**Rail-bound furnace charging manipulator**

**Who needs it and why**
- Open-die forges and ring mills that move hot billets from a furnace to a press.
- Today they use a crane and chains: slow, and people stand near the heat.
- The buyer's own fitters maintain it with welding sets, a lathe and hand tools.

**What it must do**
- Run on floor rails, with an operator on board, and grip, lift, turn and set down billets.
- Carry 10 t, if possible in every position.
- Grip billets 200 to 1,600 mm across, up to 150 mm off centre.
- Pick up with the billet's centre 7.2 m from the machine's turning centre.
- Turn towards the press past a building column that stands 7.5 m from that centre.
- Keep the billet level at any height from 1.6 to 3.2 m above the rail.
- Roll the billet half a turn about the direction of approach, either way.

**Pace**
- 35 m/min along the rails.
- Shift the turning centre 4.5 m across the rails, at 25 m/min.
- Half a turn with a load in 30 s.

**Site**
- A75 rails, 7,000 mm gauge.
- Foundations allow an empty mass of 52 t.
- 400 V three-phase, 74 kW connected load.
- Radiant heat, scale and dust.

**Safety**
- A power failure or emergency stop must hold every motion and keep the grip.
- Seated operator, shielded from heat, with a view of the billet.

**Business**
- Six machines a year, to order.
- Cost aim: €750,000 each, ready to ship.

**Design reasoning**

**Ten tonnes at eight metres**

The long reach governs everything. I aim for 8.05 m from the slew axis to the billet's centre, so the load alone makes 98.1 kN × 8.05 m = 790 kNm. Tongs, boom and linkage add about 500 kNm by my estimate. The slewing ring and everything below it must carry about 1,300 kNm, and some 5 % more where the lift takes the load furthest out.

A counterweight would be the easy answer. With the boom slewed across the bridge, the tipping edge is only 1.77 m from the centre, and my estimate allows 2.2 t at full stretch in the worst position. Carrying 10 t there takes 7.8 t × 1.4 × 6.28 m = 69 t·m more. A weight 2 m behind the slew axis works on 3.77 m, so it must be 18 t. That turns an estimated 41 t machine into 59 t, and the foundations allow 52. I leave it out, so 10 t everywhere is missed, and a two-channel limiter enforces a load chart.

The bridge is a trough between two box girders, 8 m long, on four 630 mm double-flanged wheels. A trolley inside it carries the slewing platform. Its axles are 2,460 mm apart, so the moment puts 1,300/2.46/2 = 264 kN up or down on each wheel, against about 100 kN of weight. Two wheels lift. On top of the girders the trolley would need separate hold-down rollers; in the trough, plain 250 mm wheels run between a lower and an upper track with 2.5 mm of play. With the boom 30° off the bridge a wheel sees about 500 kN, so I design for 520 kN. The tracks are 450 HB wear steel, and each wheel turns on its own bearing on a standing axle.

A wheel that changes tracks reverses its rotation, so friction can't drive the trolley. A 36-tooth pinion on a module 6 rack gives 17 kN. The bridge's wheels can unload at either side, so all four are driven and braked: 4 × 1.73 kNm/0.315 m = 22 kN.

The slewing ring is a bought three-row roller ring. Its inner bolts see the most, 4 × 1,300 × 1.05/(32 × 1.49) = 115 kN each. M24 of class 10.9 take 0.7 × 1,000 MPa × 353 mm² = 247 kN of preload, so the joint stays shut.

**Keeping the billet level, and getting past the column**

A boom that simply pivots on the platform would have its billet 7.4 m ahead of the pivot, and 1.6 m of lift would tilt it through 12°. A parallelogram keeps it level: two 1,500 mm arms below, two links above, and rockers that set the tilt. The arms swing from -33° to +59°. Two 200 mm cylinders give about 600 kNm with the arms level, where load and structure ask about 380, and 360 against 190 at the top. Two 250 mm cylinders pull the rockers down. At 6° up, their weakest point, they give about 1,080 kNm; the loaded boom asks about 860 by estimate.

A fixed boom long enough for the pick-up would sweep 7.2 + 0.6 = 7.8 m at its jaw tips and hit the column. So the boom slides 1,900 mm in its carrier. It runs on two 200 mm rollers 2,535 mm apart, one below it and one above, with bronze pads for guidance. At the front roller it bends under about 840 kNm. Two 420 × 25 mm tracks and two 15 mm walls give a section modulus of 5.2 million mm³, hence 160 MPa. The tracks are wear steel because the rollers run on them.

**Gripping and rolling**

The tongs turn on a hollow 300 × 201 mm shaft inside the boom. A billet 150 mm off centre asks 14.7 kNm. Two hydraulic motors on worms drive one 80-tooth bronze wheel and give 22 kNm, and the wheel takes up little length at the tail. At the front bearing the shaft sees about 510 kNm, or 240 MPa, and the clamp force worked out below adds 24 MPa, so it is 42CrMo4.

A clamp cylinder in the tongs would sit in the heat and need hoses through a turning joint. I put it on the boom's tail, with a pull rod through the shaft. It pulls π/4 × (300² - 100²) × 15 MPa = 942 kN; the rod's 130 × 22 mm tube carries that at 126 MPa, and at 136 MPa where its ends are threaded M90. The jaws' cranks cross, and a crosshead pulls them back over a stroke of 426 mm. A jaw then presses with about 300 kN wide open and 210 kN shut, 1,650 mm from its pin. At a friction of 0.45 the weakest grip at that point holds 2 × 210 × 0.45 = 189 kN, nearly twice the load.

The near jaw's crank carries 505 kNm × 600/740 over a 120 × 310 mm section, about 213 MPa before its welds. Levers and cranks are therefore 42CrMo4, which must be welded with preheat. Fatigue isn't in these sums: half a turn reverses the shaft's bending, and each grip pulls the rod's M90 stud to 158 MPa and strains the cranks' welds. It must be worked out before release, and may ask for thicker sections. The blades are cut from 150 mm plate and their tips bent 20° under a press. A casting would need a pattern, and twelve blades a year don't pay for one.

**Six machines a year with plain tools**

The cost aim and the volume point the same way: nearly everything structural is S355 plate, cut and welded. Bearing seats are bored and ground in line after welding, so that weld distortion doesn't reach the pins. The ring's two seats are ground flat after welding, and the lower tracks are welded into the finished frame, on gauges. The pedestal and link pins are turned from 42CrMo4 and run in bronze bushes; their induction-hardening and grinding aren't in the model yet. Cylinders, gear motors, ring, bearings, worm wheel and valves are bought.

A 55 kW motor drives a pump giving 200 l/min at 15 MPa, which is 50 kW of oil power. With four 4 kW travel motors, the cab's 2 kW air conditioner, the cooler's fan and the 24 V supply, the ratings add up to 74 kW.

Power comes by festoon to a box on the bridge, loops to the trolley and passes a slip ring to the cabinet behind the cab. Eight lines for the boom follow the far arm past both its pivots, so that lifting only bends them. Three of them end at the reach cylinder; the other five hang in loops beside the boom.

The bridge is welded first and its wheel blocks bolted on. Trolley and platform are joined outside and rolled in from one end; pinion and stops follow. Then come arms, rockers, carrier and links. The boom slides in from behind, and the shaft from the front with its bearings on it. Roll gear, tongs, power unit, cab and cabinet complete it. Wear pads slide out with the boom in place, the slew drive lifts off from above, and a valve shuts the tank while the pump is changed. The buyer's own tools aren't shown to do for every repair: shrunk bearings and 42CrMo4 welds take heating gear, so a list of jobs and tools must be drawn up.

**Where it stands against the brief**

- **Load:** 10 t everywhere is missed. With the boom within 30° of the bridge and the slew axis at least 3 m behind the rail it reaches over, 10 t is allowed at full stretch. Elsewhere the estimated chart falls to 2.2 t, so the rated load is drawn in and raised before slewing. The chart needs a proof test. Beyond 30° it lets 10 t pass drawn in and raised, but not be lowered: can the buyer's press stand within that angle?
- **Billets:** 200 to 1,600 mm is met by a gap of about 120 to 2,070 mm at the jaw tips; the smallest billets are held by the tips alone. The roll drive meets the off-centre load, 22 kNm against 14.7; whether friction keeps such a billet from pivoting in the jaws is still to be worked out. Friction on hot scale is to be tested. The clamp's pressure alone doesn't tell the grip, since at the same pull a jaw presses with 300 kN wide open and 210 kN shut. So the clamp cylinder has a stroke sensor too, and the limiter allows each jaw opening only half the grip so proven; 10 t at 1,650 mm from the pin takes a friction of 98.1/210 = 0.47 with the jaws shut. That's above the 0.45 assumed, so unless the test gives more, the clamp needs a stronger pull.
- **Reach:** met, 8.0 m or more over the asked heights. **Column:** met, the jaw tips sweep 7.0 m drawn in with the arms level, and a round billet of 1,600 mm sweeps 7.2 m, or 7.4 m held 150 mm off centre.
- **Height:** met, 1.45 to 3.55 m above the rail with the boom level. At the bottom the roll gear clears the platform by only 43 mm. A fitter could be crushed there, so the working area needs a fence, with a gate that cuts the machine's power when opened and can be padlocked open. This guard is still missed: its line has to be worked out from where the buyer's furnace, press and column stand.
- **Roll:** half a turn each way is met when raised. It is missed near the bottom, where the controller limits roll and tilt to keep the tongs off bridge and floor. Does raising the billet first suit the buyer?
- **Pace:** met by the drives' ratings: 40 m/min on the rails; 5.23 m across at 30 m/min; a half turn in about 27 s at the slowest loaded speed, 7°/s.
- **Site:** the rails are met by A75 wheels at 7,000 mm gauge. Mass is estimated at 41 t, to be weighed. Supply is met at 400 V and 74 kW of rated load. With every motor at full power the draw would be higher, by estimate 58 kW for the pump, 19 for travel and 3 for the rest, or 80 kW. So the controller holds the travel inverter to 12 kW while any hydraulic move is commanded. That brings the draw to about 73 kW, which is to be tested, and slows combined moves. Heat, scale and dust meet a heat shield, sealed wheel bearings and filtered cabinet air, but that isn't shown to be enough: jaw and hose temperatures must be worked out, and the open rack needs a wiper.
- **Safety:** spring brakes, holding valves and the clamp's check valve close when power goes; to be tested. The operator sits behind a front screen of heat-reflecting glass; cab temperature and the view of the billet are to be tested.
- **Volume:** met in principle, with no casting pattern or moulding tool for any made part.
- **Cost:** not costed, so the €750,000 isn't shown; a priced parts list must come before release. Cut plate, bent blades and bought drives serve it.

**Not yet in the model below**

- Values of the grip limits, which the friction test must give, and the fence with its gate: no release without them.
- Induction-hardening and grinding of the pedestal and link pins, and the rack's wiper.
- Place of the press and the question on rolling: the buyer's answers are needed before release.

design.py (build123d, millimetres) builds the pieces and their assembly, and ends with product, the parts list, where each made piece names the folder of its shop programs. Its other words: bodies: what moves as one, the first standing still; joins: how the copies of a body hold; joints: a tree, each at 0 in the pose drawn; stops: copies that meet at the end of a range; loops: pins that close a linkage; couples: gears, screws, belts and cables; rolls: how it runs on the floor; cables: drawn only; order: each copy with the way it comes from, and how far; show: about six seconds of the product at work; along: threaded on before the wire is fixed; carries: the load of its use; yearly: how many are made in a year; spec: the ratings, loads, sizes and flows of such a product; drives: what moves each axis; tools: tool points with their payload; tolerances: datums, sizes and fits that matter, by piece. Part 1 of 6:

FILE: design.py
"""Rail-bound furnace charging manipulator: bridge, trolley, slewing platform, parallelogram linkage, telescoping boom and tongs."""

from functools import partial
from math import acos, asin, atan2, cos, degrees, hypot, pi, radians, sin, sqrt, tan

from build123d import *


# ---------------------------------------------------------------- sizes

# Fits: the clearance comes off the shaft, the interference goes on it
RUN, TIGHT, SEAT, PIN_PLAY = 0.1, 0.09, 0.03, 0.25  # pins through two welded eyes have more play
PITCH = {3: 0.5, 6: 1, 8: 1.25, 10: 1.5, 12: 1.75, 16: 2, 20: 2.5, 24: 3, 27: 2, 90: 3}
CLEAR = {3: 3.4, 6: 6.6, 8: 9, 10: 11, 12: 13.5, 16: 17.5, 20: 22, 24: 26}
SUNK = {8: 17.92, 12: 26.9, 20: 36}  # heads of ISO 10642 M8 and M12, and DIN 7991 M20
DRILL_POINT, WELD_GAP, END_CAP_T = 118, 0.4, 3
FACING = 0.5
WHEEL_CIRCLIP, SHAFT_CIRCLIP = (195, 4, 13.8, 4), (292, 5, 16, 5)  # DIN 472 190 x 4 and DIN 471 300 x 5: groove diameter, thickness, width, plier holes
CIRCLIP_PLAY, CIRCLIP_GAP = 0.15, 30  # in the groove, and between the ends

# Bridge
BRIDGE_L, GIRDER_TOP, GIRDER_IN, GIRDER_OUT = 8000, 840, 1020, 1650
END_T, FLANGE_T, SOLE_T, RIB_T, GUSSET_T = 40, 30, 20, 20, 15
SPAN, WEB_TOP = BRIDGE_L - 2 * END_T, GIRDER_TOP - FLANGE_T
FLOOR_Z, FLOOR_T = 170, 8
WEB_IN, WEB_IN_T, WEB_OUT, WEB_OUT_T = 1040, 20, 1330, 10  # thicknesses
FASCIA_Y, FASCIA_Z = 1633, 695
GUSSETS, END_GUSSET = [-2000, -1000, 0, 1000, 2000], 3030
DIAPHRAGMS = [round(k * 1000 / 3) for k in range(-11, 12)]  # close together, because the tracks overhang the inner web
FLOOR_RIBS, FLOOR_RIB_T, FLOOR_RIB_H = range(-3350, 1900, 740), 12, 100
DRAINS, DRAIN_D, DRAIN_EAR = [(x, y) for x in (-2500, 0, 2500) for y in (-750, 750)], 70, 38
PAD_X, PAD_Z, PAD_T = 2930, 95, 40
PAD_Y = WEB_OUT + PAD_T
DUCT, DUCT_D = (3150, 360), 110
END_DUCT, END_DUCT_D = (3875, 600), 50
TRACK_Y, TRACK_T, LEDGE_T, TOP_TRACK_Y, TOP_TRACK_T, ROLLER_D = 930, 40, 20, 970, 32, 250
TRACK_PLAY, GUIDE_PLAY = 2.5, 2  # above the wheels, and beside each guide roller
TRACK_Z = WEB_TOP - TOP_TRACK_T - TRACK_PLAY - ROLLER_D
SILL_Z = 308
SILL_FLANGE_W, SILL_FLANGE_T, SILL_FLANGES = 120, 40, (55, 245)
EYE_Y, EYE_Z, EYE_LEAN = 1335, 688, 19
STOP_Y, STOP_W, STOP_Z, STOP_H, STOP_T, STOP_SEAT_T = 975, 170, 300, 490, 30, 50
STOP_X, OPENING_Y, OPENING_STEP = BRIDGE_L / 2 + STOP_SEAT_T, WEB_IN + WEB_IN_T, (1000, 507)
STOP_BOLTS = [(1090, z) for z in (360, 580, 740)]
BUFFER_W, BUFFER_H, BUFFER_T, BUFFER_SCREWS = 75, 230, 80, [(0, -70), (0, 70)]
BRIDGE_BOX, BRIDGE_BOX_SIZE, BRIDGE_EARTH = (-400, 100), (500, 300, 150), (-730, 200)

# Wheel blocks, for A75 rails (DIN 536)
GAUGE, WHEEL_Y, WHEEL_D, WHEEL_FLANGE_D = 7000, 1770, 630, 680
AXLE_Z = WHEEL_FLANGE_D / 2
BLOCK_IN, BLOCK_T, BLOCK_Z, BLOCK_TOP, BLOCK_END = 120, 50, 100, 720, 2150
BLOCK_OUT = BLOCK_IN + BLOCK_T
BLOCK_PLATE_T, BLOCK_TOP_T, BLOCK_TOP_W, BLOCK_TOP_Y, BLOCK_CUT = 35, 40, 500, 1660, 25
BLOCK_BOLTS = [(x, z) for x in (-245, 245) for z in (150, 400, 650)]
B22220, B04130, B23860, B32014, B81236 = (100, 180, 55), (130, 190, 80), (300, 380, 60), (70, 110, 25), (180, 250, 56)  # bore, outside, width
SPIGOT, COVER_T, COVER_PCD, COVER_RECESS = 4, 45, 290, 150
HUB_D, HUB_L, STUB_D, STUB_END = 110, 160, 90, 285
JOURNAL_IN = BLOCK_OUT - SPIGOT - B22220[2]
WHEEL_KEY, STUB_KEY = (28, 16, 140, 10), (25, 14, 100, 9)  # DIN 6885: width, height, length, depth in the shaft
STUB_KEY_Z, PINION_KEYWAY = 228, (18, 34.4)

# Trolley
DECK_FRONT, DECK_REAR, DECK_Y, DECK_Z, DECK_T = 960, 3700, 930, 815, 70
DECK_TOP = DECK_Z + DECK_T
TROLLEY_AXLES = (1100, 3560)
ROLLER_Y, ROLLER_W = 870, 160
AXLE_D, AXLE_END, ROLLER_SHOULDER_D = B04130[0] - RUN / 2, 1015, 172
ROLLER_SEAT_D, ROLLER_SEAT_Y = B04130[1] - 2 * SEAT, AXLE_END - B04130[2]
TROLLEY_Z = TRACK_Z + ROLLER_D / 2
PLUMMER_L, PLUMMER_Y, PLUMMER_W, PLUMMER_CAP, PLUMMER_GAP = 280, 645, 200, 103, 4
PLUMMER_PAD_T = 20
SLEEVE_D, SLEEVE_END = 151, PLUMMER_Y - 1
PLUMMER_BOLTS = [(x, y) for x in (-115, 115) for y in (40, 120)]
GUIDE_T, GUIDE_X, GUIDE_D, GUIDE_STUD = 35, -215, 90, (30, 63, 32)  # the stud of a KR 90: diameter, length, thread
BEAM_T, BEAM_H, BEAM_END_H, BEAM_TAPER, SHELF_DROP, SHELF_T = 40, 340, 180, 715, 250, 20
BEAM_ARCH_R, BEAM_TIP_L, BEAM_TIP_H, PACKING_L, PACKING_H, PACKING_T = 90, 100, 15, 190, 150, 25
BEAM_Y, HALF_WHEELBASE = PLUMMER_Y - PACKING_T - BEAM_T, (TROLLEY_AXLES[1] - TROLLEY_AXLES[0]) / 2
RACK_M, RACK_TEETH, RACK_W, RACK_X, RACK_Y, RACK_STAND = 6, 288, 60, -3570, -330, 100
RACK_L, RACK_LINE = RACK_TEETH * RACK_M * pi, FLOOR_Z + RACK_STAND + RACK_W - RACK_M
STAND_SECTION = (RACK_STAND, RACK_STAND, 6)
PINION_TEETH, PINION_W, PINION_BORE, BACKLASH = 36, 70, 60, 0.6
PINION_X, PINION_Z = RACK_X + 268 * RACK_M * pi, RACK_LINE + PINION_TEETH * RACK_M / 2
HANGER_Y, HANGER_T, HANGER_PCD = RACK_Y - 80, 30, 190
CLIP_X, CLIP_L, CLIP_T = 1480, 200, 6
CLIP_HOLES = (45, 155)
DECK_TAPS = [(990, 585), (990, 710), *[(CLIP_X + x, DECK_Y - 70) for x in CLIP_HOLES]]
DATUM_X, DATUM_L, DATUM_W, DATUM_H, DATUM_PAD = 1190, 180, 110, 95, 20
DATUM_HOLES = [(50, 50), (130, 50)]

# Slewing ring, platform and pedestals
SLEW_X, SLEW_M, RING_TEETH, SLEW_TEETH, SLEW_SHIFT = 2500, 14, 130, 14, 0.3  # teeth of the ring
SLEW_DRIVE_Y = -SLEW_M * (RING_TEETH + SLEW_TEETH) / 2
RING_H, RING_BORE, RING_RACE, RING_D, RING_PCD_IN, RING_PCD_OUT, RING_BOLTS = 120, 1400, 1620, 1760, 1490, 1700, 32
RING_SEAT_T, LOWER_SEAT, UPPER_SEAT, RING_PILOT, RING_NOSE, ACCESS_D = 20 - FACING, (1800, 1640), (1600, 1430), 8, (47, 87), 70
PLATFORM_FRONT, PLATFORM_REAR, PLATFORM_Y, PLATFORM_Z, PLATFORM_T, PLATFORM_CUT = 1290, 4140, 1280, 1055, 80, 160
PLATFORM_TOP = PLATFORM_Z + PLATFORM_T
WING_T, FAR_WING_Y = 25, 1930
SEAT_D, SEAT_H, SEAT_BORE, SEAT_PCD, SLEW_CASE_H, SLEW_BOLT_Z = 380, 45 - FACING, 250, 320, 222, 190
RISER_X, RISER_Y, RISER_SIZE = 2860, 380, (400, 110, 40)  # slots for hoses and cables
PLATFORM_TAPS = [(1375, 675), (1375, 775), (1740, 95), (1740, 200)]
UNION_PCD, UNION_TOP_PCD = 350, 290
HOME_SWITCH, HOME_SWITCH_SIZE = (1340, 0), (40, 40, 65)
PEDESTAL_Y, PEDESTAL_T, PEDESTAL_R, DOUBLER_T = (385, 755), 40, 170, 20
RIBS = {-255: 490, -15: 620, 225: 490}  # place from the pivot: height
ANCHOR_Y, ANCHOR_T = (485, 655), 40

# Linkage: A is the pedestal pin, B the arm's head, C and D the ends of the upper link, E and F the rod eyes, H and K the cylinder anchors
LINK_Y, ARM_L, ARM_ANGLE, TAIL_L = 590, 1500, 36, 635
ROCKER_L, ROCKER_ANGLE, NOSE_L, NOSE_ANGLE, LEG_ANGLE = 1000, 73.5, 1100, 26, 58
LIFT_ANGLES, TILT_RANGE = (-33, 59), (-12, 6)


def polar(at, length, angle):
    return at[0] + length * cos(radians(angle)), at[1] + length * sin(radians(angle))


A, H, K = (1875, 1955), (3620, 1375), (3620, 1665)
B, F = polar(A, ARM_L, 180 - ARM_ANGLE), polar(A, TAIL_L, 270 - ARM_ANGLE)
C, D, E = polar(B, ROCKER_L, ROCKER_ANGLE), polar(A, ROCKER_L, ROCKER_ANGLE), polar(A, NOSE_L, NOSE_ANGLE)
PIN_A, PIN_B, PIN_C, PIN_TILT, PIN_LIFT, PIN_REACH = 140, 200, 160, 100, 80, 60
BUSH_WALL, HEAD_BUSH_WALL, BUSH_FLANGE = 10, 15, 9
ARM_W, ARM_T, WEB_T, LINK_T = 180, 30, 20, 120
ROCKER_GAP, ROCKER_T = 190, 35
ROCKER_OUT, ROCKER_HUB, ARM_HUB = ROCKER_GAP / 2 + ROCKER_T, 60, ROCKER_GAP / 2 - BUSH_FLANGE - 1
ARM_OUTLINE = [(-520, -630, 380), (-ARM_L, 0, -235), (0, 0, -260), (0, -TAIL_L, -125)]
ARM_WEB = [(-145, -490, 0), *[(x, y, r + 18) for x, y, r in ARM_OUTLINE[:3]], (205, -200, 0)]
KEEPER_T, CAP_T, HEAD_T = 15, 20, 15
GREASEWAY, OUTLET = 6, 100
SHAFT_END, STUD_END = 700, 660

# Carrier and boom
BOOM_Z, BOOM_W, BOOM_H, BOOM_FRONT, BOOM_REAR = 3177, 420, 470, -1900, 3130
BOOM_T, BOOM_WALL = 25, 15
REACH = 1900
HOUSING_FRONT, HOUSING_REAR, HOUSING_Y, HOUSING_H, HOUSING_T = 110, 2980, 250, 550, 20
HOUSING_LOW, HOUSING_TOP = BOOM_Z - HOUSING_H / 2, BOOM_Z + HOUSING_H / 2
CHEEK_T, CARRY_D, CARRY_L, CARRY_COVER_T, CARRY_PCD = 50, 200, 430, 26, 245
CHEEK_OUT = HOUSING_Y + CHEEK_T
CARRY_JOURNAL = CHEEK_OUT - SPIGOT - B22220[2]
CARRY_BORE, STUD_TIE_L, STUD_TIE_T, CHEEK_TIE_L, CHEEK_TIE_Z = 110, 216, 40, 500, 3573
CARRY = [(295, BOOM_Z - (BOOM_H + CARRY_D) / 2), (2830, BOOM_Z + (BOOM_H + CARRY_D) / 2)]
HOOD_R, HOOD_SLOPE = 175, 54
HOOD = [(*polar(polar(C, HOOD_R, HOOD_SLOPE + 90), 540, HOOD_SLOPE + 180), 0), (*C, -HOOD_R), (*polar(polar(C, HOOD_R, HOOD_SLOPE), 70, HOOD_SLOPE - 90), 0)]
HOOD_WINDOW = (190, 510, 260)  # from and to along the slope, width
WEAR_L, WEAR_W, WEAR_T, WEAR_X, WEAR_PITCH = 160, 100, 19, (220, 2600), 90
TRUNNION, TRUNNION_Y, TRUNNION_T, LUG, LUG_Y, LUG_T = (2315, 3715), 105, 40, (3030, 3715), 36, 40
NOSE_T, BLOCK_L, SHAFT_D, SHAFT_BORE, SHAFT_BUSH_D, SHAFT_PCD, SHAFT_BOLTS = 40, 200, 300, 201, 340, 260, 16
SHAFT_PLAY, SHAFT_BUSH_L, MIDDLE_X, MIDDLE_L = 0.3, 80, -20, 80
NIPPLE_IN, NIPPLE_WELL = 140, 25
NEAR_NIPPLES, FAR_NIPPLES = [BOOM_FRONT + NIPPLE_IN], [MIDDLE_X + MIDDLE_L / 2, BOOM_REAR - NIPPLE_IN]
SHAFT_BEARINGS = [x - B23860[2] / 2 for x in (NEAR_NIPPLES[0], FAR_NIPPLES[0])]
SPACER_D, SPACER_WALL, SPACER_PLAY, SPACER_SCREW_AT, NOSE_GAP = 318, 8, 1, 1470, 3
NECK_END = BOOM_FRONT - NOSE_T - NOSE_GAP
NOSE_SCREWS = [(y, z) for y in (-150, 150) for z in (-175, 175)]

# Roll gear, packed with grease
TAIL_RING_T, THRUST_T, COLLAR_T, TAIL_NECK_L, CASE_T, DRUM_D, DRUM_L, CASE_PCD, CASE_BOLTS = 30, 10, 30, 135, 40, 570, 265, 550, 12
CASE_FLANGE_T = CASE_T - FACING
TAIL_NECK_X = BOOM_REAR + TAIL_RING_T
THRUST_SLEEVE_L, END_PLAY, BACKING_T, SHIM_T = 180, 0.5, 20, 3
CASE_DOWEL, CASE_DOWELS, CASE_NIPPLE = (20, 50), [(0, s * CASE_PCD / 2) for s in (-1, 1)], (0, 242)
SHAFT_REAR = TAIL_NECK_X + THRUST_T + END_PLAY + THRUST_SLEEVE_L
CASE_X = TAIL_NECK_X + TAIL_NECK_L + CASE_FLANGE_T
CASE_REAR = CASE_X + CASE_FLANGE_T + DRUM_L
WORM_X, WORM_Y, WORM_TUBE_D, WORM_LOW, WORM_TOP, WORM_SPIGOT, WORM_PCD = 3495, 290, 210, -212, 248, 6, 160
WORM_TEETH, WORM_LEAD, WORM_STARTS, WORM_WHEEL_D, WORM_WHEEL_W, WORM_WHEEL_BORE, TIP_CLEARANCE = 80, 38, 2, 500, 70, 220, 1.5
WORM_TIP, WORM_ROOT, WORM_FACE, WORM_GAP = 108, 81, 140, 4.2
WORM_WINDOW = [(230, 68), (350, 42)]  # length, depth
MOTOR_PAD, MOTOR_PAD_T, MOTOR_SHAFT = 200, 25, 40
MOTOR_SCREWS = [(x, y) for x in (-80, 80) for y in (-80, 80)]
HUB_X, TAIL_HUB_D, PILOT_D, PILOT_L, PILOT_SEAT, WHEEL_RING_T = SHAFT_REAR + COLLAR_T, 298, 206, 50, 25, 10
CLAMP_D, CLAMP_BORE, CLAMP_ROD, CLAMP_PCD, CLAMP_END = 340, 300, 100, 395, 4480

TONG_FRONT, TONG_REAR, TONG_Y, TONG_IN, TONG_T, TONG_WALL, TONG_BACK = -4020, -2648, 520, 243, 40, 30, 60
TONG_WALL_X, TONG_WALL_Y, WELD_BEVEL = -3895, TONG_Y - TONG_WALL, 15
NECK_D, PORT_X, PORT_D, PORT_PITCH = 450, -2100, 14, 62
SHAFT_DOWEL, SHAFT_DOWELS = (16, 60), [(s * SHAFT_PCD / 2, 0) for s in (-1, 1)]
JAW_X, JAW_Y, JAW_OPEN, JAW_SWING, JAW_NOSE, JAW_R, JAW_HUB_D, JAW_HUB_BORE = -3895, 320, 20, 26, 520, 130, 240, 170
JAW_BACK, JAW_HEEL, JAW_HEEL_X, JAW_HEEL_R, HEEL_RELIEF, JAW_ELBOW_X, JAW_THROAT_R, JAW_GAP = 150, 180, -70, 400, 6, 60, 175, 10
CRANK_ROOT_R, CRANK_HUB_D, CRANK_HUB_BEVEL = 155, 250, 35
LEVER_Z, LEVER_T, HOLDER_T, HOLDER_SIDE_T, HOLDER_END, JAW_CAP_T, JAW_CAP_PCD = 155, 80, 30, 20, 190, 60, 205
BLADE_T, BLADE_ROOT, BLADE_SHANK, BLADE_TIP, BLADE_R, BLADE_H, BLADE_TIP_H = 150, 230, 1455, 420, 300, 470, 390
GRIP_RIB_X = -1275
CRANK_L, CRANK_ANGLE, CRANK_T, CRANK_R, CRANK_PIN, CROSSHEAD_L, CROSSHEAD_W = 740, 48, 120, 90, 100, 190, 150
JAW_LINK_L, JAW_LINK_T, JAW_LINK_BORE, JAW_LINK_LIP, JAW_LINK_GAP = 450, 45, 110, 0.9, 1.5
JAW_LINK_Z = (CRANK_T / 2 + JAW_LINK_GAP, LEVER_Z - JAW_LINK_T - JAW_LINK_GAP)  # the near jaw's links lie beside its crank, the far jaw's outside them
CRANK_PIN_END, CROSSHEAD_PIN_END = (z + JAW_LINK_T + JAW_LINK_GAP for z in JAW_LINK_Z)
PULL_D, PULL_BORE, PULL_L, PULL_THREAD, PULL_GRIP, PULL_TAP, CROSS_PIN_D, CROSS_PIN_L, CROSS_PIN_IN = 130, 86, 5900, 90, 80, 88, 13, 120, 60  # a piston rod thread to ISO 4395
SHOE_L, SHOE_W, SHOE_T, SHOE_PLAY, SHOE_SINK, SHOE_SCREWS, SLIDE_T = 125, 100, 20, 0.5, 3, [(-37.5, 0), (37.5, 0)], 20
SHOE_Y = TONG_WALL_Y - SLIDE_T - SHOE_PLAY - SHOE_T
HATCH_X, HATCH_SCREWS = -3140, [(x, y) for x in (-175, 175) for y in (-135, 135)]
GUARD_T, GUARD_SCREWS = 25, [(y, z) for y in (-114, -38, 38, 114) for z in (-TONG_IN - TONG_T / 2, TONG_IN + TONG_T / 2)]


def jaw_linkage(swing):
    """The far jaw's crank pin and the crosshead's x with the jaws swung shut by this angle. The two cranks cross, and the rod pulls them back."""
    tail = polar((JAW_X, JAW_Y), CRANK_L, swing - JAW_OPEN - CRANK_ANGLE)
    return tail, tail[0] + sqrt(JAW_LINK_L**2 - tail[1] ** 2)


CRANK_END, CROSSHEAD_X = jaw_linkage(0)
CLAMP_STROKE = jaw_linkage(JAW_SWING)[1] - CROSSHEAD_X

# Cab
CAB_FRONT, CAB_REAR, CAB_NEAR, CAB_FAR, CAB_WAIST, CAB_TOP, CAB_POST_X, CAB_LEAN = 2795, 4340, -1830, -1000, 1840, 2860, 3185, 155
CAB_TUBE, PANEL_T, PANEL_IN, GLASS_T, GASKET_T, ROOF_T, CURB_T = 50, 3, 7, 6, 3, 10, 30
CAB_Y, CAB_IN, CAB_SILL = (CAB_NEAR + CAB_FAR) / 2, CAB_FAR - CAB_NEAR - 2 * CAB_TUBE, PLATFORM_TOP + CAB_TUBE
CAB_SLOPE = degrees(atan2(CAB_LEAN, CAB_TOP - CAB_WAIST))
CAB_BOLTS, CAB_WALL, BOLT_ACCESS = (3400, 4100), 3, 18
CROSS_RAILS = [(CAB_FRONT, CAB_SILL), (CAB_REAR - CAB_TUBE, CAB_SILL), (CAB_FRONT, CAB_WAIST), (CAB_FRONT + CAB_LEAN, CAB_TOP + CAB_TUBE), (CAB_REAR - CAB_TUBE, CAB_TOP + CAB_TUBE)]
DOOR_WINDOW = [(x, z, 60) for x, z in ((3380, 2040), (4175, 2040), (4175, 2765), (3380, 2765))]
QUARTER_WINDOW = [(2950, 1965, 45), (3100, 1965, 45), (3100, 2730, 45), (3075, 2730, 45)]
SCREEN_WINDOW = [(x, y, 50) for x, y in ((-280, 130), (280, 130), (280, 925), (-280, 925))]
DOOR_T, DOOR_GAP, DOOR_KNOB, DOOR_SWING = 4, 5, (3290, 1840), 100
LATCH_D, LATCH_NOSE, LATCH_DEPTH, LATCH_REACH = 22, 8, DOOR_T + CAB_TUBE + 0.3, 80
HINGE_X, HINGE_Y, HINGE_Z = CAB_REAR - CAB_TUBE, CAB_NEAR - 16, (1480, 2630)
ROOF_UNIT_X, ROOF_SCREWS = 3845, [(x, y) for x in (-280, 280) for y in (-300, 300)]
DESK_T, DESK_L, STICKS, STICK_SIZE, STOP_BUTTON, STOP_BUTTON_SIZE = 6, 340, [(3110, -1640), (3110, -1190)], (80, 80, 25), (3060, CAB_Y), (70, 70, 50)
SEAT_X, SEAT_FOOT = 3720, (300, 300, 330)
FOOT_PANE_Z, FOOT_PANE_SCREWS = (PLATFORM_TOP + CAB_WAIST) / 2, [(x, y) for x in (-390, 390) for y in (-230, 0, 230)]

# Switch cabinet
CABINET_FRONT, CABINET_REAR, CABINET_NEAR, CABINET_FAR, CABINET_H, CABINET_T, CABINET_BASE_T = 4490, 4862, -1740, -1040, 1405, 3, 6
CABINET_Y, CABINET_Z = (CABINET_NEAR + CABINET_FAR) / 2, PLATFORM_TOP + CABINET_BASE_T
CABINET_BOLTS = [(x, y) for x in (4640, 4780) for y in (-1620, -1160)]
CABINET_SCREWS = [(y, z) for y in (-322, 322) for z in (100, 700, 1300)]
CABINET_PATH = [(CABINET_REAR - 1.5, CABINET_NEAR + 45, 0), *[(x, y, -6) for x, y in ((CABINET_REAR - 7.5, CABINET_NEAR + 7.5), (CABINET_FRONT + 7.5, CABINET_NEAR + 7.5), (CABINET_FRONT + 7.5, CABINET_FAR - 7.5), (CABINET_REAR - 7.5, CABINET_FAR - 7.5))], (CABINET_REAR - 1.5, CABINET_FAR - 45, 0)]
CLINCH_HOLE = 8.7  # for M6 self-clinching nuts
VENT_X, VENTS, VENT_SLOT = 4630, range(295, 420, 20), (150, 10)
GLAND, GLAND_SIZE, GROMMET_D = (4750, 90), (180, 120, 20), 63
CHASSIS_X, CHASSIS_T, CHASSIS_EARTH = 4510, 6, (85, 215)
SWITCHGEAR = {  # place across and up, size, catalogue name, grams
    "Isolator": ((-200, 1240), (110, 150, 110), "switch disconnector with fuses, 3 poles, 160 A", 2500),
    "Contactor": ((0, 1240), (120, 160, 150), "safety contactor, 3 poles, 150 A, coil 24 V", 3500),
    "Breakers": ((200, 1240), (90, 160, 75), "circuit breakers on a DIN rail: 63 A inverter, 6 A power supply, 10 A air conditioner and cooler fan", 1400),
    "Power supply": ((205, 300), (130, 130, 125), "power supply 400 V to 24 V 20 A with fan and electronic fuse", 1800),
    "Soft starter": ((-180, 930), (170, 300, 220), "soft starter 400 V 55 kW", 7000),
    "Inverter": ((150, 930), (220, 330, 230), "inverter 400 V 18.5 kW with heat sink and fan, braking chopper, brake output and safe torque off", 9000),
    "Controller": ((-140, 620), (260, 110, 80), "PLC 24 V with CANopen, 16 PWM outputs and 16 inputs", 1200),
    "Safety relay": ((180, 620), (45, 100, 115), "two-channel safety relay 24 V", 300),
    "Load limiter": ((74, 620), (45, 100, 115), "two-channel load moment limiter 24 V, PL d, with CANopen Safety", 400),
    "Terminal row": ((0, 90), (480, 110, 60), "terminal row on a DIN rail, 40 ways", 1500),
}
FAN_SIZE = (110, 170, 200)
FAN_AT = (CABINET_T + FAN_SIZE[0] / 2 - (CABINET_FAR - CABINET_NEAR) / 2, 355)  # against the air slots
EXIT_AT, EXIT_SIZE, EXIT_SCREWS = (25, 1250), (340, 160, 20), [(0, -70), (0, 70)]
HANDLE_AT, HANDLE_SCREWS = SWITCHGEAR["Isolator"][0], [(0, -25), (0, 25)]
RESISTOR_AT, RESISTOR_SIZE, RESISTOR_GLAND = ((CABINET_FRONT + CABINET_REAR) / 2, 1000), (190, 490, 120), (25, 20)  # outside the far wall, beside the inverter
BOARD_AT, BOARD_L, BOARD_W, BOARD_T, BOARD_LIFT = (0, 420), 200, 80, 1.6, 10
BOARD_SUPPLY, BOARD_BANKS, BOARD_ROW = (94, 0), (-48, 48), 33  # terminals: inputs along the top edge, coils along the bottom
BOARD_HOLES = [(x, y) for x in (-95, 0, 95) for y in (-35, 35)]

# Power unit
FRAME_TUBE, FRAME_X, FRAME_Y, FRAME_TOP, MOTOR_PLATE_T = 60, (1430, 2050), (1230, 1890), 1745, 20
FRAME_FOOT, FRAME_TIE_Z, KNEE, KNEE_T, DAMPER_T = (100, 80, 10), 1320, 110, 8, 35
FRAME_SECTION, FRAME_L = (FRAME_TUBE, FRAME_TUBE, 4), FRAME_X[1] - FRAME_X[0] + FRAME_TUBE
PUMP_AT, PUMP_PCD, BELL_H, BELL_FLANGE_T, PUMP_SCREW_PCD = (1740, 1560), 500, 280, 25, 224  # IEC flange FF500, ISO 3019-2 flange 180
MOTOR_END, PUMP_END, COUPLING_Z = (65, 18, 36.9), (45, 14, 26.3), -118  # shaft, key width and keyway to DIN 6885
SHIELD_X, SHIELD_Y, SHIELD_W, SHIELD_Z, SHIELD_H, SHIELD_T, SHIELD_POSTS = 1326, 1330, 700, 1190, 1810, 4, (1355, 1895)
TANK_FRONT, TANK_REAR, TANK_NEAR, TANK_FAR, TANK_Z, TANK_TOP, TANK_T, LID_T = 2300, 4180, 1280, 2000, 1295, 1950, 5, 10
TANK_PATH = [(TANK_NEAR + 2.5, TANK_TOP, 0), (TANK_NEAR + 15, TANK_Z + 15, 12.5), (TANK_FAR - 15, TANK_Z + 15, 12.5), (TANK_FAR - 2.5, TANK_TOP, 0)]
TANK_FEET, SUCTION_Z, SUCTION_D, BAFFLE_X, GUARD_X = (2450, 3400), 1390, 76, 3000, 2500
DRAIN, DRAIN_M, DRAIN_BOSS_D, DRAIN_BOSS_L = (1800, 1328), 27, 55, 20
MANHOLES, MANHOLE_D, MANHOLE_FLANGE_D, MANHOLE_T, MANHOLE_PCD = [(x, 1600) for x in (2650, 3550)], 250, 350, 20, 324
SUCTION_X, COCK_L = 2260, 140
LEAK_PORT = (1720, 1850)
TILT_DROPS, DROP_Y, HOSE_CLAMP_Z, HOSE_UNION_Z = (3175, 3125), TANK_NEAR - 40, 1730, 1835
SHIELD_POST_L, FOOT_SECTION, FOOT_L = SHIELD_Z + SHIELD_H - 20 - PLATFORM_TOP, (80, TANK_Z - PLATFORM_TOP, 5), FAR_WING_Y - TANK_NEAR - 20
LID_TOP, GUARD_HOLE = TANK_TOP + LID_T, (1390, 80)
VALVES, VALVES_SIZE = (2880, 1450), (620, 240, 220)
ACCUMULATOR, ACCUMULATOR_SIZE = (2780, 1850), (400, 160, 30)
FILTER, FILTER_SIZE, BREATHER, BREATHER_SIZE = (3300, 1830), (170, 170, 30), (2400, 1850), (80, 80, 15)
COOLER, COOLER_SIZE = (3500, 1000), (160, 440, 30)

# The boom's eight lines lie side by side, beyond the far pedestal
BAND_Y, BAND_PITCH, BAND_LINES, BAND_LIFT, HOSE_D, HOSE_BARS, HOSE_BAR_T = 860, 31, 8, 60, 28, (520, 1050), 10

# ---------------------------------------------------------------- sketches and features


def belt(wheels, closed=True, shift=0):
    """Lines (start, end) and arcs (start, middle, end) of a belt round wheels (x, y, r): r > 0 turns left, r < 0 right, 0 is a corner. Shift moves it to the left."""
    pairs = list(zip(wheels, wheels[1:] + wheels[:1] * closed))
    ways = [atan2(b[1] - a[1], b[0] - a[0]) - asin((b[2] - a[2]) / hypot(b[0] - a[0], b[1] - a[1])) for a, b in pairs]

    def on(wheel, way):
        return wheel[0] + (wheel[2] - shift) * sin(way), wheel[1] - (wheel[2] - shift) * cos(way)

    runs = []
    for k, (a, b) in enumerate(pairs):
        runs.append((on(a, ways[k]), on(b, ways[k])))
        if b[2] and (closed or k + 1 < len(pairs)):
            hand, out = (1 if b[2] > 0 else -1), ways[(k + 1) % len(ways)]
            turn = hand * (hand * (out - ways[k]) % (2 * pi))
            runs.append((on(b, ways[k]), on(b, ways[k] + turn / 2), on(b, out)))
    return runs


def sketch(runs):
    with BuildSketch() as face:
        with BuildLine():
            for run in runs:
                Line(*run) if len(run) == 2 else ThreePointArc(*run)
        make_face()
    return Sketch([f if f.normal_at().Z > 0 else -f for f in face.faces()])


def outline(*wheels):
    """The face inside a belt; a wheel without a radius is a corner."""
    return sketch(belt([(*w, 0)[:3] for w in wheels]))


def rect(x0, x1, y0, y1):
    return outline((x0, y0), (x1, y0), (x1, y1), (x0, y1))


def centred(length, width, r=0):
    return outline(*[(sx * (length / 2 - r), sy * (width / 2 - r), r) for sx, sy in ((-1, -1), (1, -1), (1, 1), (-1, 1))])


def round_face(d):
    return Face(Wire.make_circle(d / 2))


def symmetric(*half):
    """The outline of which the right half is given, from the bottom up."""
    return outline(*half, *[(-w[0], *w[1:]) for w in reversed(half)])


def grown(wheels, by):
    return outline(*[(x, y, r + by) for x, y, r in wheels])


def pattern(pcd, count, at=(0, 0), start=None):
    """A bolt circle that straddles its centre lines."""
    return [polar(at, pcd / 2, (180 / count if start is None else start) + 360 * k / count) for k in range(count)]


def ears(at, size, along_y=False):
    """The two screw holes of a unit with a fixing ear at each end."""
    return [(at[0], at[1] + s * (size[1] / 2 + 15)) if along_y else (at[0] + s * (size[0] / 2 + 15), at[1]) for s in (-1, 1)]


def plate(face, t, *holes, windows=()):
    """A flat piece on z = 0, with sets of through holes (diameter, places) and windows."""
    with BuildPart() as part:
        with BuildSketch():
            add(face)
            for d, spots in holes:
                with Locations(*spots):
                    Circle(d / 2, mode=Mode.SUBTRACT)
            for window in windows:
                add(window, mode=Mode.SUBTRACT)
        extrude(amount=t)
    return part.part


def disc(d, bore, t, *holes):
    return plate(round_face(d), t, *([(bore, [(0, 0)])] if bore else []), *holes)


def strip(path, t, width):
    """A strip bent along a belt's path, standing on z = 0."""
    left, right = belt(path, False, t / 2), belt(path, False, -t / 2)
    return plate(sketch([*left, *right, (left[0][0], right[0][0]), (left[-1][-1], right[-1][-1])]), width)


def hollow_section(w, h, wall, length):
    return plate(centred(w, h, 2 * wall), length, windows=[centred(w - 2 * wall, h - 2 * wall, wall)])


def end_cap(w, h, wall):
    """Welded flush into a hollow section; the hole vents it."""
    return plate(centred(w - 2 * wall, h - 2 * wall, wall + 1), END_CAP_T, (4, [(0, 0)]))


def revolved(*points):
    """A solid about z from a half section (radius, z)."""
    with BuildPart() as part:
        with BuildSketch(Plane.XZ):
            add(outline(*points))
        revolve(axis=Axis.Z)
    return part.part


def turned(start, *steps, bore=0, lead=1):
    """A stepped round piece from z = start, steps (diameter, to z); free ends, step edges and the bore have a lead-in chamfer."""
    points, radii = [], [0, *[d / 2 for d, _ in steps], 0]
    for k, (z0, (d, z1)) in enumerate(zip([start, *[z for _, z in steps]], steps)):
        r = d / 2
        points += [(r - lead, z0), (r, z0 + lead)] if r > radii[k] + 2 * lead else [(r, z0)]
        points += [(r, z1 - lead), (r - lead, z1)] if r > radii[k + 2] + 2 * lead else [(r, z1)]
    end, r = steps[-1][1], bore / 2
    return revolved(*points, *([(r + lead, end), (r, end - lead), (r, start + lead), (r + lead, start)] if bore else [(0, end), (0, start)]))


def drill_hole(d, depth, top=()):
    """A blind hole down from z = 0 that ends in the drill's point."""
    return revolved((0, 0), *(top or [(d / 2, 0)]), (d / 2, -depth), (0, -depth - d / 2 / tan(radians(DRILL_POINT / 2))))


def tap_hole(m, depth, pitch=None, drilled=None):
    pitch = pitch or PITCH[m]
    return drill_hole(m - pitch, drilled or depth + 3 * pitch, [(m / 2, 0), (m / 2, -depth), ((m - pitch) / 2, -depth)])


def sunk_hole(m, t, sink=0):
    return revolved((0, 0), (SUNK[m] / 2 + sink, 0), (CLEAR[m] / 2, (CLEAR[m] - SUNK[m]) / 2 - sink), (CLEAR[m] / 2, -t), (0, -t))


def through_hole(d, depth):
    return revolved((0, 0), (d / 2, 0), (d / 2, -depth), (0, -depth))


def nipple_hole(depth):
    """The nipple's M10 x 1 thread, and a way down to the bore."""
    return revolved((0, 0), (5, 0), (5, -10), (4.5, -10), (4.5, -depth), (0, -depth))


def bevelled(length, height, t):
    """A wall plate along x whose long top edges are bevelled for their welds."""
    with BuildPart() as part:
        add(plate(centred(length, height), t))
        chamfer(part.edges().filter_by(Axis.X).group_by(Axis.Z)[-1], WELD_BEVEL)
    return part.part


def machined(blank, *features):
    """The blank less sets of (cutter, places)."""
    with BuildPart() as part:
        add(blank)
        for cutter, places in features:
            with Locations(*places):
                add(cutter, mode=Mode.SUBTRACT)
    return part.part


def united(*solids):
    with BuildPart() as part:
        for solid in solids:
            add(solid)
    return part.part


def block(x0, x1, y0, y1, z0, z1, r=0):
    return Pos((x0 + x1) / 2, (y0 + y1) / 2, z0) * plate(centred(x1 - x0, y1 - y0, r), z1 - z0)


def key_seat(key):
    """The pocket for a DIN 6885 key, down from z = 0 and along x."""
    w, _, length, depth = key
    return Pos(0, 0, -depth) * plate(outline((-(length - w) / 2, 0, w / 2), ((length - w) / 2, 0, w / 2)), depth)


def keyway(w, to, z0, z1):
    return block(0, to, -w / 2, w / 2, z0, z1)


def gear_face(m, teeth, shift=0, helix=0, backlash=BACKLASH):
    """Involute teeth of 20 degrees, with a gap on +x."""
    r, pressure = m * teeth / 2 / cos(radians(helix)), atan2(tan(radians(20)), cos(radians(helix)))
    base, tip, root, fillet_r = r * cos(pressure), r + m * (1 + shift), r - m * (1.25 - shift), (0.2 if teeth > 50 else 0.27) * m

    def gap(radius):
        lean = acos(min(base / radius, 1))
        return degrees((pi / 2 - 2 * shift * tan(radians(20))) / teeth + backlash / 2 / r + tan(lean) - lean - tan(pressure) + pressure)

    foot, middle, width = root + fillet_r, (root + fillet_r + tip) / 2, degrees(fillet_r / root)
    flank = [(root, gap(foot) - 1.25 * width), (root + 0.33 * fillet_r, gap(foot) - 0.45 * width), (foot, gap(foot)), (middle, gap(middle)), (tip, gap(tip))]
    runs, step = [], 360 / teeth
    for k in range(teeth):
        up = [polar((0, 0), radius, k * step + angle) for radius, angle in flank]
        down = [polar((0, 0), radius, (k + 1) * step - angle) for radius, angle in reversed(flank)]
        runs += [up[:3], up[2:], (up[-1], polar((0, 0), tip, (k + 0.5) * step), down[0]), down[:3], down[2:], (down[-1], polar((0, 0), root, (k + 1) * step + flank[0][1]))]
    return Face(Wire([Edge.make_line(*run) if len(run) == 2 else Edge.make_three_point_arc(*run) for run in runs]))


# ---------------------------------------------------------------- places

X, Y, Z = Vector(1, 0, 0), Vector(0, 1, 0), Vector(0, 0, 1)
SIDES, CORNERS = (-1, 1), [(-1, -1), (1, -1), (-1, 1), (1, 1)]  # near before far, front before rear


def facing(way, x=0, y=0, z=0):
    """A place whose z points this way."""
    return Plane((x, y, z), x_dir=Y if abs(way.X) > 0.5 else X, z_dir=way).location


def upright(y, t, at=(0, 0), angle=0):
    """A plate drawn in side view that stands from y to y + t."""
    return facing(-Y, at[0], y + t, at[1]) * Rot(0, 0, angle)


def crosswise(x, y=0, z=0):
    """A plate drawn in end view that stands from x to the rear."""
    return facing(X, x, y, z)


def on_boom(x):
    return crosswise(x, 0, BOOM_Z)


def at_each(spots, z=0, way=Z):
    """Places on a face at height z, pointing up or down."""
    return [facing(way, x, y, z) for x, y in spots]


def times(*lists):
    """Every place of the first list combined with every place of the next ones."""
    return lists[0] if len(lists) == 1 else [a * b for a in lists[0] for b in times(*lists[1:])]


def mirrored(place, sx, sy, t=None):
    """The place across x = 0 or y = 0. A flat piece of thickness t is turned over; a round one keeps its axis."""
    plane = Plane(place)
    origin, x, z = (Vector(sx * v.X, sy * v.Y, v.Z) for v in (plane.origin, plane.x_dir, plane.z_dir))
    return (Plane(origin + z * t, x, -z) if t and sx * sy < 0 else Plane(origin, x, z)).location


def sides(*places, t=None):
    return [mirrored(p, 1, s, t) for s in SIDES for p in places]


def corners(*places, t=None):
    return [mirrored(p, sx, sy, t) for sx, sy in CORNERS for p in places]


def outward(at, y):
    return sides(facing(Y, at[0], y, at[1]))


def inward(at, y):
    return sides(facing(-Y, at[0], y, at[1]))


def flanking(at, off, way=1):
    """Both faces of each linkage member, off its middle plane, pointing away from it or (-1) towards it."""
    return sides(*[facing(Y * s * way, at[0], LINK_Y + s * off, at[1]) for s in SIDES])


def distance(a, b):
    return hypot(b[0] - a[0], b[1] - a[1])


def ram(base, eye, y):
    """A cylinder's place: z from its base to its rod eye, x on its upper side."""
    way = Vector(eye[0] - base[0], 0, eye[1] - base[1]).normalized()
    return Plane((base[0], y, base[1]), x_dir=Z - way * way.Z, z_dir=way).location


# ---------------------------------------------------------------- bridge


def make_floor_plate():
    beside = [(x + s * DRAIN_EAR, y - s * DRAIN_EAR) for x, y in DRAINS for s in SIDES]
    return plate(centred(SPAN, 2 * WEB_IN), FLOOR_T, (DRAIN_D, DRAINS), (CLEAR[10], beside), (6, [*ears(BRIDGE_BOX, BRIDGE_BOX_SIZE), BRIDGE_EARTH]))


def make_floor_rib():
    """Carries the rack from girder to girder, so that it keeps its height under the pinion."""
    top, sole = FLOOR_Z - FLOOR_T, FLOOR_Z - SOLE_T
    return plate(symmetric((1130, top - FLOOR_RIB_H), (1300, sole - 20), (1300, sole), (WEB_IN, sole), (WEB_IN, top)), FLOOR_RIB_T)


def make_bottom_flange():
    return plate(symmetric((SPAN / 2, WEB_IN), (SPAN / 2, WEB_OUT), (PAD_X, WEB_OUT), (PAD_X, PAD_Y)), SOLE_T)


def make_inner_web():
    """Notched at both ends for the upper sill flanges."""
    end, low, high = SPAN / 2, SILL_FLANGES[1] - WELD_GAP, SILL_FLANGES[1] + SILL_FLANGE_T + WELD_GAP
    notch = [(end, low), (end - SILL_FLANGE_W, low), (end - SILL_FLANGE_W, high), (end, high)]
    return plate(symmetric((end, FLOOR_Z), *notch, (end, WEB_TOP)), WEB_IN_T, (DUCT_D, [DUCT]))


def make_outer_web():
    return plate(rect(-SPAN / 2, SPAN / 2, FLOOR_Z, WEB_TOP), WEB_OUT_T, *[(d, [(s * x, z) for s in SIDES]) for d, (x, z) in ((DUCT_D, DUCT), (END_DUCT_D, END_DUCT))])


def make_diaphragm():
    y0, y1 = WEB_IN + WEB_IN_T, WEB_OUT - WEB_OUT_T
    return plate(rect(y0, y1, FLOOR_Z, WEB_TOP), WEB_OUT_T, (140, [((y0 + y1) / 2, z) for z in (360, 610)]))


def make_top_flange():
    return plate(rect(-BRIDGE_L / 2, BRIDGE_L / 2, GIRDER_IN, GIRDER_OUT), FLANGE_T)


def make_end_plate():
    """U-shaped, so that the trolley rolls in over its sill."""
    half = [(1335, 145, 90), (GIRDER_OUT, 710), (GIRDER_OUT, WEB_TOP), (OPENING_Y, WEB_TOP), (OPENING_Y, OPENING_STEP[1]), OPENING_STEP, (OPENING_STEP[0], SILL_Z)]
    return plate(symmetric(*half), END_T)


def make_sill_flange():
    """Two behind each sill make it a channel, which keeps the girders from twisting under the trolley."""
    return plate(centred(SILL_FLANGE_W, 2 * (WEB_OUT - WEB_OUT_T)), SILL_FLANGE_T)


def gusset(root, foot):
    return plate(outline((root, foot), (root + 40, foot), (FASCIA_Y, FASCIA_Z), (FASCIA_Y, WEB_TOP), (root, WEB_TOP)), GUSSET_T)


def make_gusset():
    return gusset(WEB_OUT, FLOOR_Z)


def make_end_gusset():
    return gusset(PAD_Y, PAD_Z)


def make_fascia():
    end = (GAUGE - BLOCK_TOP_W) / 2
    return plate(rect(-end, end, FASCIA_Z, WEB_TOP), GUSSET_T)


def make_end_fascia():
    return plate(rect((GAUGE + BLOCK_TOP_W) / 2, SPAN / 2, FASCIA_Z, WEB_TOP), GUSSET_T)


def make_shear_bar():
    """Bears on the wheel block's cheeks, and takes the weight off its bolts."""
    return plate(rect(-BLOCK_TOP_W / 2, BLOCK_TOP_W / 2, BLOCK_TOP, WEB_TOP), BLOCK_T)


def make_wheel_pad():
    return plate(rect(PAD_X, SPAN / 2, PAD_Z, WEB_TOP), PAD_T, (DUCT_D, [DUCT]), (END_DUCT_D, [END_DUCT]), (24, [(GAUGE / 2 + x, z) for x, z in BLOCK_BOLTS]))


def make_track_ledge():
    return plate(rect(-SPAN / 2, SPAN / 2, TRACK_Y + 20, WEB_IN), LEDGE_T)


def make_lower_track():
    """Welded last, on gauge blocks from the upper track and a gauge bar from its partner, so that the play holds all along."""
    return plate(rect(-SPAN / 2, SPAN / 2, TRACK_Y, WEB_IN), TRACK_T)


def make_upper_track():
    return plate(rect(-SPAN / 2, SPAN / 2, TOP_TRACK_Y, WEB_IN), TOP_TRACK_T)


def make_lifting_eye():
    return plate(outline((0, -200), (90, 0, 85), (0, 115)), END_T, (75, [(90, 0)]))


BUFFER_AT = (STOP_Y + BUFFER_W / 2, TROLLEY_Z)


def make_stop_seat():
    out, top = STOP_Y + STOP_W, STOP_Z + STOP_H
    edge = [(OPENING_STEP[0], STOP_Z), (out, STOP_Z), (out, top), (OPENING_Y, top), (OPENING_Y, OPENING_STEP[1]), OPENING_STEP]
    return plate(outline(*edge), STOP_SEAT_T, (24, STOP_BOLTS))


def make_stop_plate():
    screws = [(BUFFER_AT[0] + y, BUFFER_AT[1] + z) for y, z in BUFFER_SCREWS]
    return plate(rect(STOP_Y, STOP_Y + STOP_W, STOP_Z, STOP_Z + STOP_H), STOP_T, (CLEAR[24], STOP_BOLTS), (CLEAR[12], screws))


def make_stop_rib():
    return plate(outline((0, 0), (130, 0), (45, STOP_H - 15), (30, STOP_H), (0, STOP_H)), RIB_T)


def make_rack_stand():
    return hollow_section(*STAND_SECTION, round(RACK_L))


def make_stand_cap():
    return end_cap(*STAND_SECTION)


def make_rack():
    """Along x, the pitch line at z = 0; both ends lie in the middle of a gap."""
    p, lean, deep = RACK_M * pi, tan(radians(20)), 1.25 * RACK_M
    half = p / 4 - BACKLASH / 2
    tooth = [(-half - deep * lean, -deep), (-half + RACK_M * lean, RACK_M), (half - RACK_M * lean, RACK_M), (half + deep * lean, -deep)]
    teeth = [((k + 0.5) * p + x, z) for k in range(RACK_TEETH) for x, z in tooth]
    with BuildPart() as part:
        with BuildSketch(Plane.XZ):
            Polygon((0, RACK_M - RACK_W), (RACK_L, RACK_M - RACK_W), (RACK_L, -deep), *reversed(teeth), (0, -deep), align=None)
        extrude(amount=RACK_W / 2, both=True)
    return part.part


# ---------------------------------------------------------------- wheel blocks


def make_block_flange():
    return plate(rect(-290, 290, BLOCK_Z, BLOCK_TOP), BLOCK_PLATE_T, (CLEAR[24], BLOCK_BOLTS))


def make_block_side():
    axle, root = (WHEEL_Y, AXLE_Z), PAD_Y + BLOCK_PLATE_T
    face = outline((root, BLOCK_Z), (BLOCK_END, BLOCK_Z), (BLOCK_END, BLOCK_TOP - BLOCK_CUT), (BLOCK_END - BLOCK_CUT, BLOCK_TOP), (root, BLOCK_TOP))
    return plate(face, BLOCK_T, (B22220[1], [axle]), (12, pattern(COVER_PCD, 6, axle)))


def make_block_top():
    return plate(centred(BLOCK_TOP_W, BLOCK_TOP_W), BLOCK_TOP_T)


def make_block_end():
    return plate(rect(-BLOCK_IN, BLOCK_IN, BLOCK_Z, BLOCK_TOP), RIB_T)


def make_wheel_cover():
    """A plug shuts the thread in its middle, which takes a jacking screw."""
    return machined(disc(350, 12, COVER_T), (sunk_hole(12, COVER_T), at_each(pattern(COVER_PCD, 6), COVER_T)))


def make_cover_ring():
    """Between the cover and the bearing's outer ring."""
    return disc(B22220[1] - 0.5, COVER_RECESS, SPIGOT)


def keyed(d, z):
    """Where a key's seat lies on a shaft about z."""
    return Plane((d / 2 + SEAT, 0, z), x_dir=Z, z_dir=X).location

def make_drive_axle():
    end, journal = BLOCK_OUT - SPIGOT, B22220[0] + SEAT
    shaft = turned(-end, (journal, -JOURNAL_IN), (125, -HUB_L / 2), (HUB_D + SEAT, HUB_L / 2), (journal, end), (STUB_D - SEAT, STUB_END))
    return machined(shaft, (key_seat(WHEEL_KEY), [keyed(HUB_D, 0)]), (key_seat(STUB_KEY), [keyed(STUB_D, STUB_KEY_Z)]))


def make_wheel_spacer():
    return turned(0, (125, JOURNAL_IN - HUB_L / 2), bore=B22220[0] + 0.5)


# ---------------------------------------------------------------- trolley


def make_deck():
    """The inner ring's bolts are tightened through two holes as they slew past."""
    cut, centre = 20, (SLEW_X, 0)
    edge = [(DECK_FRONT, -DECK_Y + cut), (DECK_FRONT + cut, -DECK_Y), (DECK_REAR - cut, -DECK_Y), (DECK_REAR, -DECK_Y + cut)]
    holes = (1300, [centre]), (CLEAR[24], pattern(RING_PCD_OUT, RING_BOLTS, centre)), (ACCESS_D, pattern(RING_PCD_IN, 2, centre, 180 / RING_BOLTS))
    blank = plate(outline(*edge, *[(x, -y) for x, y in reversed(edge)]), DECK_T, *holes)
    return machined(blank, (tap_hole(12, 25), at_each([(x, s * y) for x, y in DECK_TAPS for s in SIDES], DECK_T)))


def make_lower_ring_seat():
    """Levelled on shims, welded last, and ground flat on the trolley; its bore centres the outer ring."""
    return disc(*LOWER_SEAT, RING_SEAT_T, (CLEAR[24], pattern(RING_PCD_OUT, RING_BOLTS)))


def beam_end(length, inner_h, outer_h):
    """From the trolley's middle, down from the deck: a lower edge of this length, the arch over the axle's sleeve, and a sniped tip."""
    foot, tip = HALF_WHEELBASE - BEAM_ARCH_R, HALF_WHEELBASE + BEAM_TIP_L
    return [(foot - length, -inner_h), (foot, -outer_h), (HALF_WHEELBASE, TROLLEY_Z - DECK_Z, -BEAM_ARCH_R), (tip, -BEAM_TIP_H), (tip, 0)]


def make_deck_beam():
    """Reaches over both axles."""
    return plate(symmetric(*beam_end(BEAM_TAPER, BEAM_H, BEAM_END_H)), BEAM_T)


def make_beam_packing():
    """Welded all round between a beam's end and its plummer block, it takes the wheel's load straight into the beam."""
    edge = beam_end(PACKING_L, PACKING_H, PACKING_H)
    return plate(outline(*edge, (edge[0][0], 0)), PACKING_T)


def make_union_shelf():
    return plate(centred(420, 2 * BEAM_Y), SHELF_T, (200, [(0, 0)]), (12, pattern(UNION_PCD, 4)))


def plummer_half(h, bolt_hole, seat):
    """Half of a split block that clamps the axle. The joint faces stay apart, so that the bolts squeeze."""
    blank = plate(rect(-PLUMMER_L / 2, PLUMMER_L / 2, PLUMMER_GAP / 2, h), PLUMMER_W, (seat, [(0, 0)]))
    return machined(blank, (bolt_hole, [facing(-Y, x, PLUMMER_GAP / 2, z) for x, z in PLUMMER_BOLTS]))


def make_plummer_block(seat=AXLE_D):
    return plummer_half(DECK_Z - PLUMMER_PAD_T - TROLLEY_Z, tap_hole(20, 50), seat)


def make_plummer_pad():
    return plate(rect(-PLUMMER_L / 2, PLUMMER_L / 2, 0, PLUMMER_W), PLUMMER_PAD_T)


def make_plummer_cap(seat=AXLE_D):
    return plummer_half(PLUMMER_CAP, through_hole(CLEAR[20], PLUMMER_CAP), seat)


GUIDE_AT = (GUIDE_X, TRACK_Y - GUIDE_PLAY - GUIDE_D / 2 - PLUMMER_Y)


def make_guide_plate():
    half = PLUMMER_L / 2
    return plate(outline((-half, 10), (half, 10), (half, 150), (-100, 200), (*GUIDE_AT, 40)), GUIDE_T, (CLEAR[20], PLUMMER_BOLTS), (GUIDE_STUD[0], [GUIDE_AT]))


def make_trolley_axle():
    """Stands still, so that each wheel turns its own way on the lower or the upper track."""
    return tapped_ends(disc(AXLE_D, 0, 2 * AXLE_END), 0, 2 * AXLE_END)


def make_axle_sleeve():
    return machined(disc(SLEEVE_D, B04130[0] + 1, 2 * SLEEVE_END), (through_hole(12, 20), [facing(Y, 0, SLEEVE_D / 2, SLEEVE_END)]))


def trolley_wheel_blank():
    r, seat, bore, shoulder, lead = ROLLER_D / 2, ROLLER_SEAT_D / 2, ROLLER_SHOULDER_D / 2, ROLLER_SEAT_Y - ROLLER_Y, 2
    tread = [(r - lead, 0), (r, lead), (r, ROLLER_W - lead), (r - lead, ROLLER_W)]
    return revolved(*tread, (seat + 1, ROLLER_W), (seat, ROLLER_W - 1), (seat, shoulder), (bore, shoulder), (bore, 1), (bore + 1, 0))


WHEEL_GROOVE = (AXLE_END - ROLLER_Y, AXLE_END - ROLLER_Y + WHEEL_CIRCLIP[1] + CIRCLIP_PLAY)


def make_trolley_wheel():
    """Its bearing lies over the middle of the track, between a shoulder and a circlip."""
    return machined(trolley_wheel_blank(), (rod(WHEEL_CIRCLIP[0], *WHEEL_GROOVE), [Pos()]))


def make_axle_spacer():
    return boss(150, B04130[0] + 0.5, ROLLER_SEAT_Y - PLUMMER_Y - PLUMMER_W)


def make_axle_keeper():
    return keeper(150, KEEPER_T)


def make_drive_hanger():
    up = DECK_Z - PINION_Z
    return plate(outline((0, 0, 118), (130, up), (-130, up)), HANGER_T, (150, [(0, 0)]), (12, pattern(HANGER_PCD, 8)))


def make_trolley_pinion():
    return machined(plate(gear_face(RACK_M, PINION_TEETH), PINION_W, (PINION_BORE, [(0, 0)])), (keyway(*PINION_KEYWAY, 0, PINION_W), [Pos()]))


CLIP_PATH = [(DECK_Y - 115, DECK_TOP + 3, 0), (DECK_Y, DECK_TOP - 8, -11), (DECK_Y + 22, DECK_TOP - 28, 11), (DECK_Y + 190, DECK_TOP - 39, 0)]


def make_switch_bracket():
    """Reaches over the girder, with two holes for the site's furnace door interlock."""
    holes = [facing(Y, y, DECK_TOP + CLIP_T, z) for y in (DECK_Y - 70, DECK_Y + 140) for z in CLIP_HOLES]
    return machined(strip(CLIP_PATH, CLIP_T, CLIP_L), (through_hole(CLEAR[12], 60), holes))


def make_datum_block():
    """The flag for the slew's home switch, with a buffer on each side."""
    blank = plate(rect(0, DATUM_L, 0, DATUM_H), DATUM_W)
    return machined(blank, (tap_hole(12, 25), at_each(DATUM_HOLES, DATUM_W) + at_each(DATUM_HOLES, 0, -Z)))
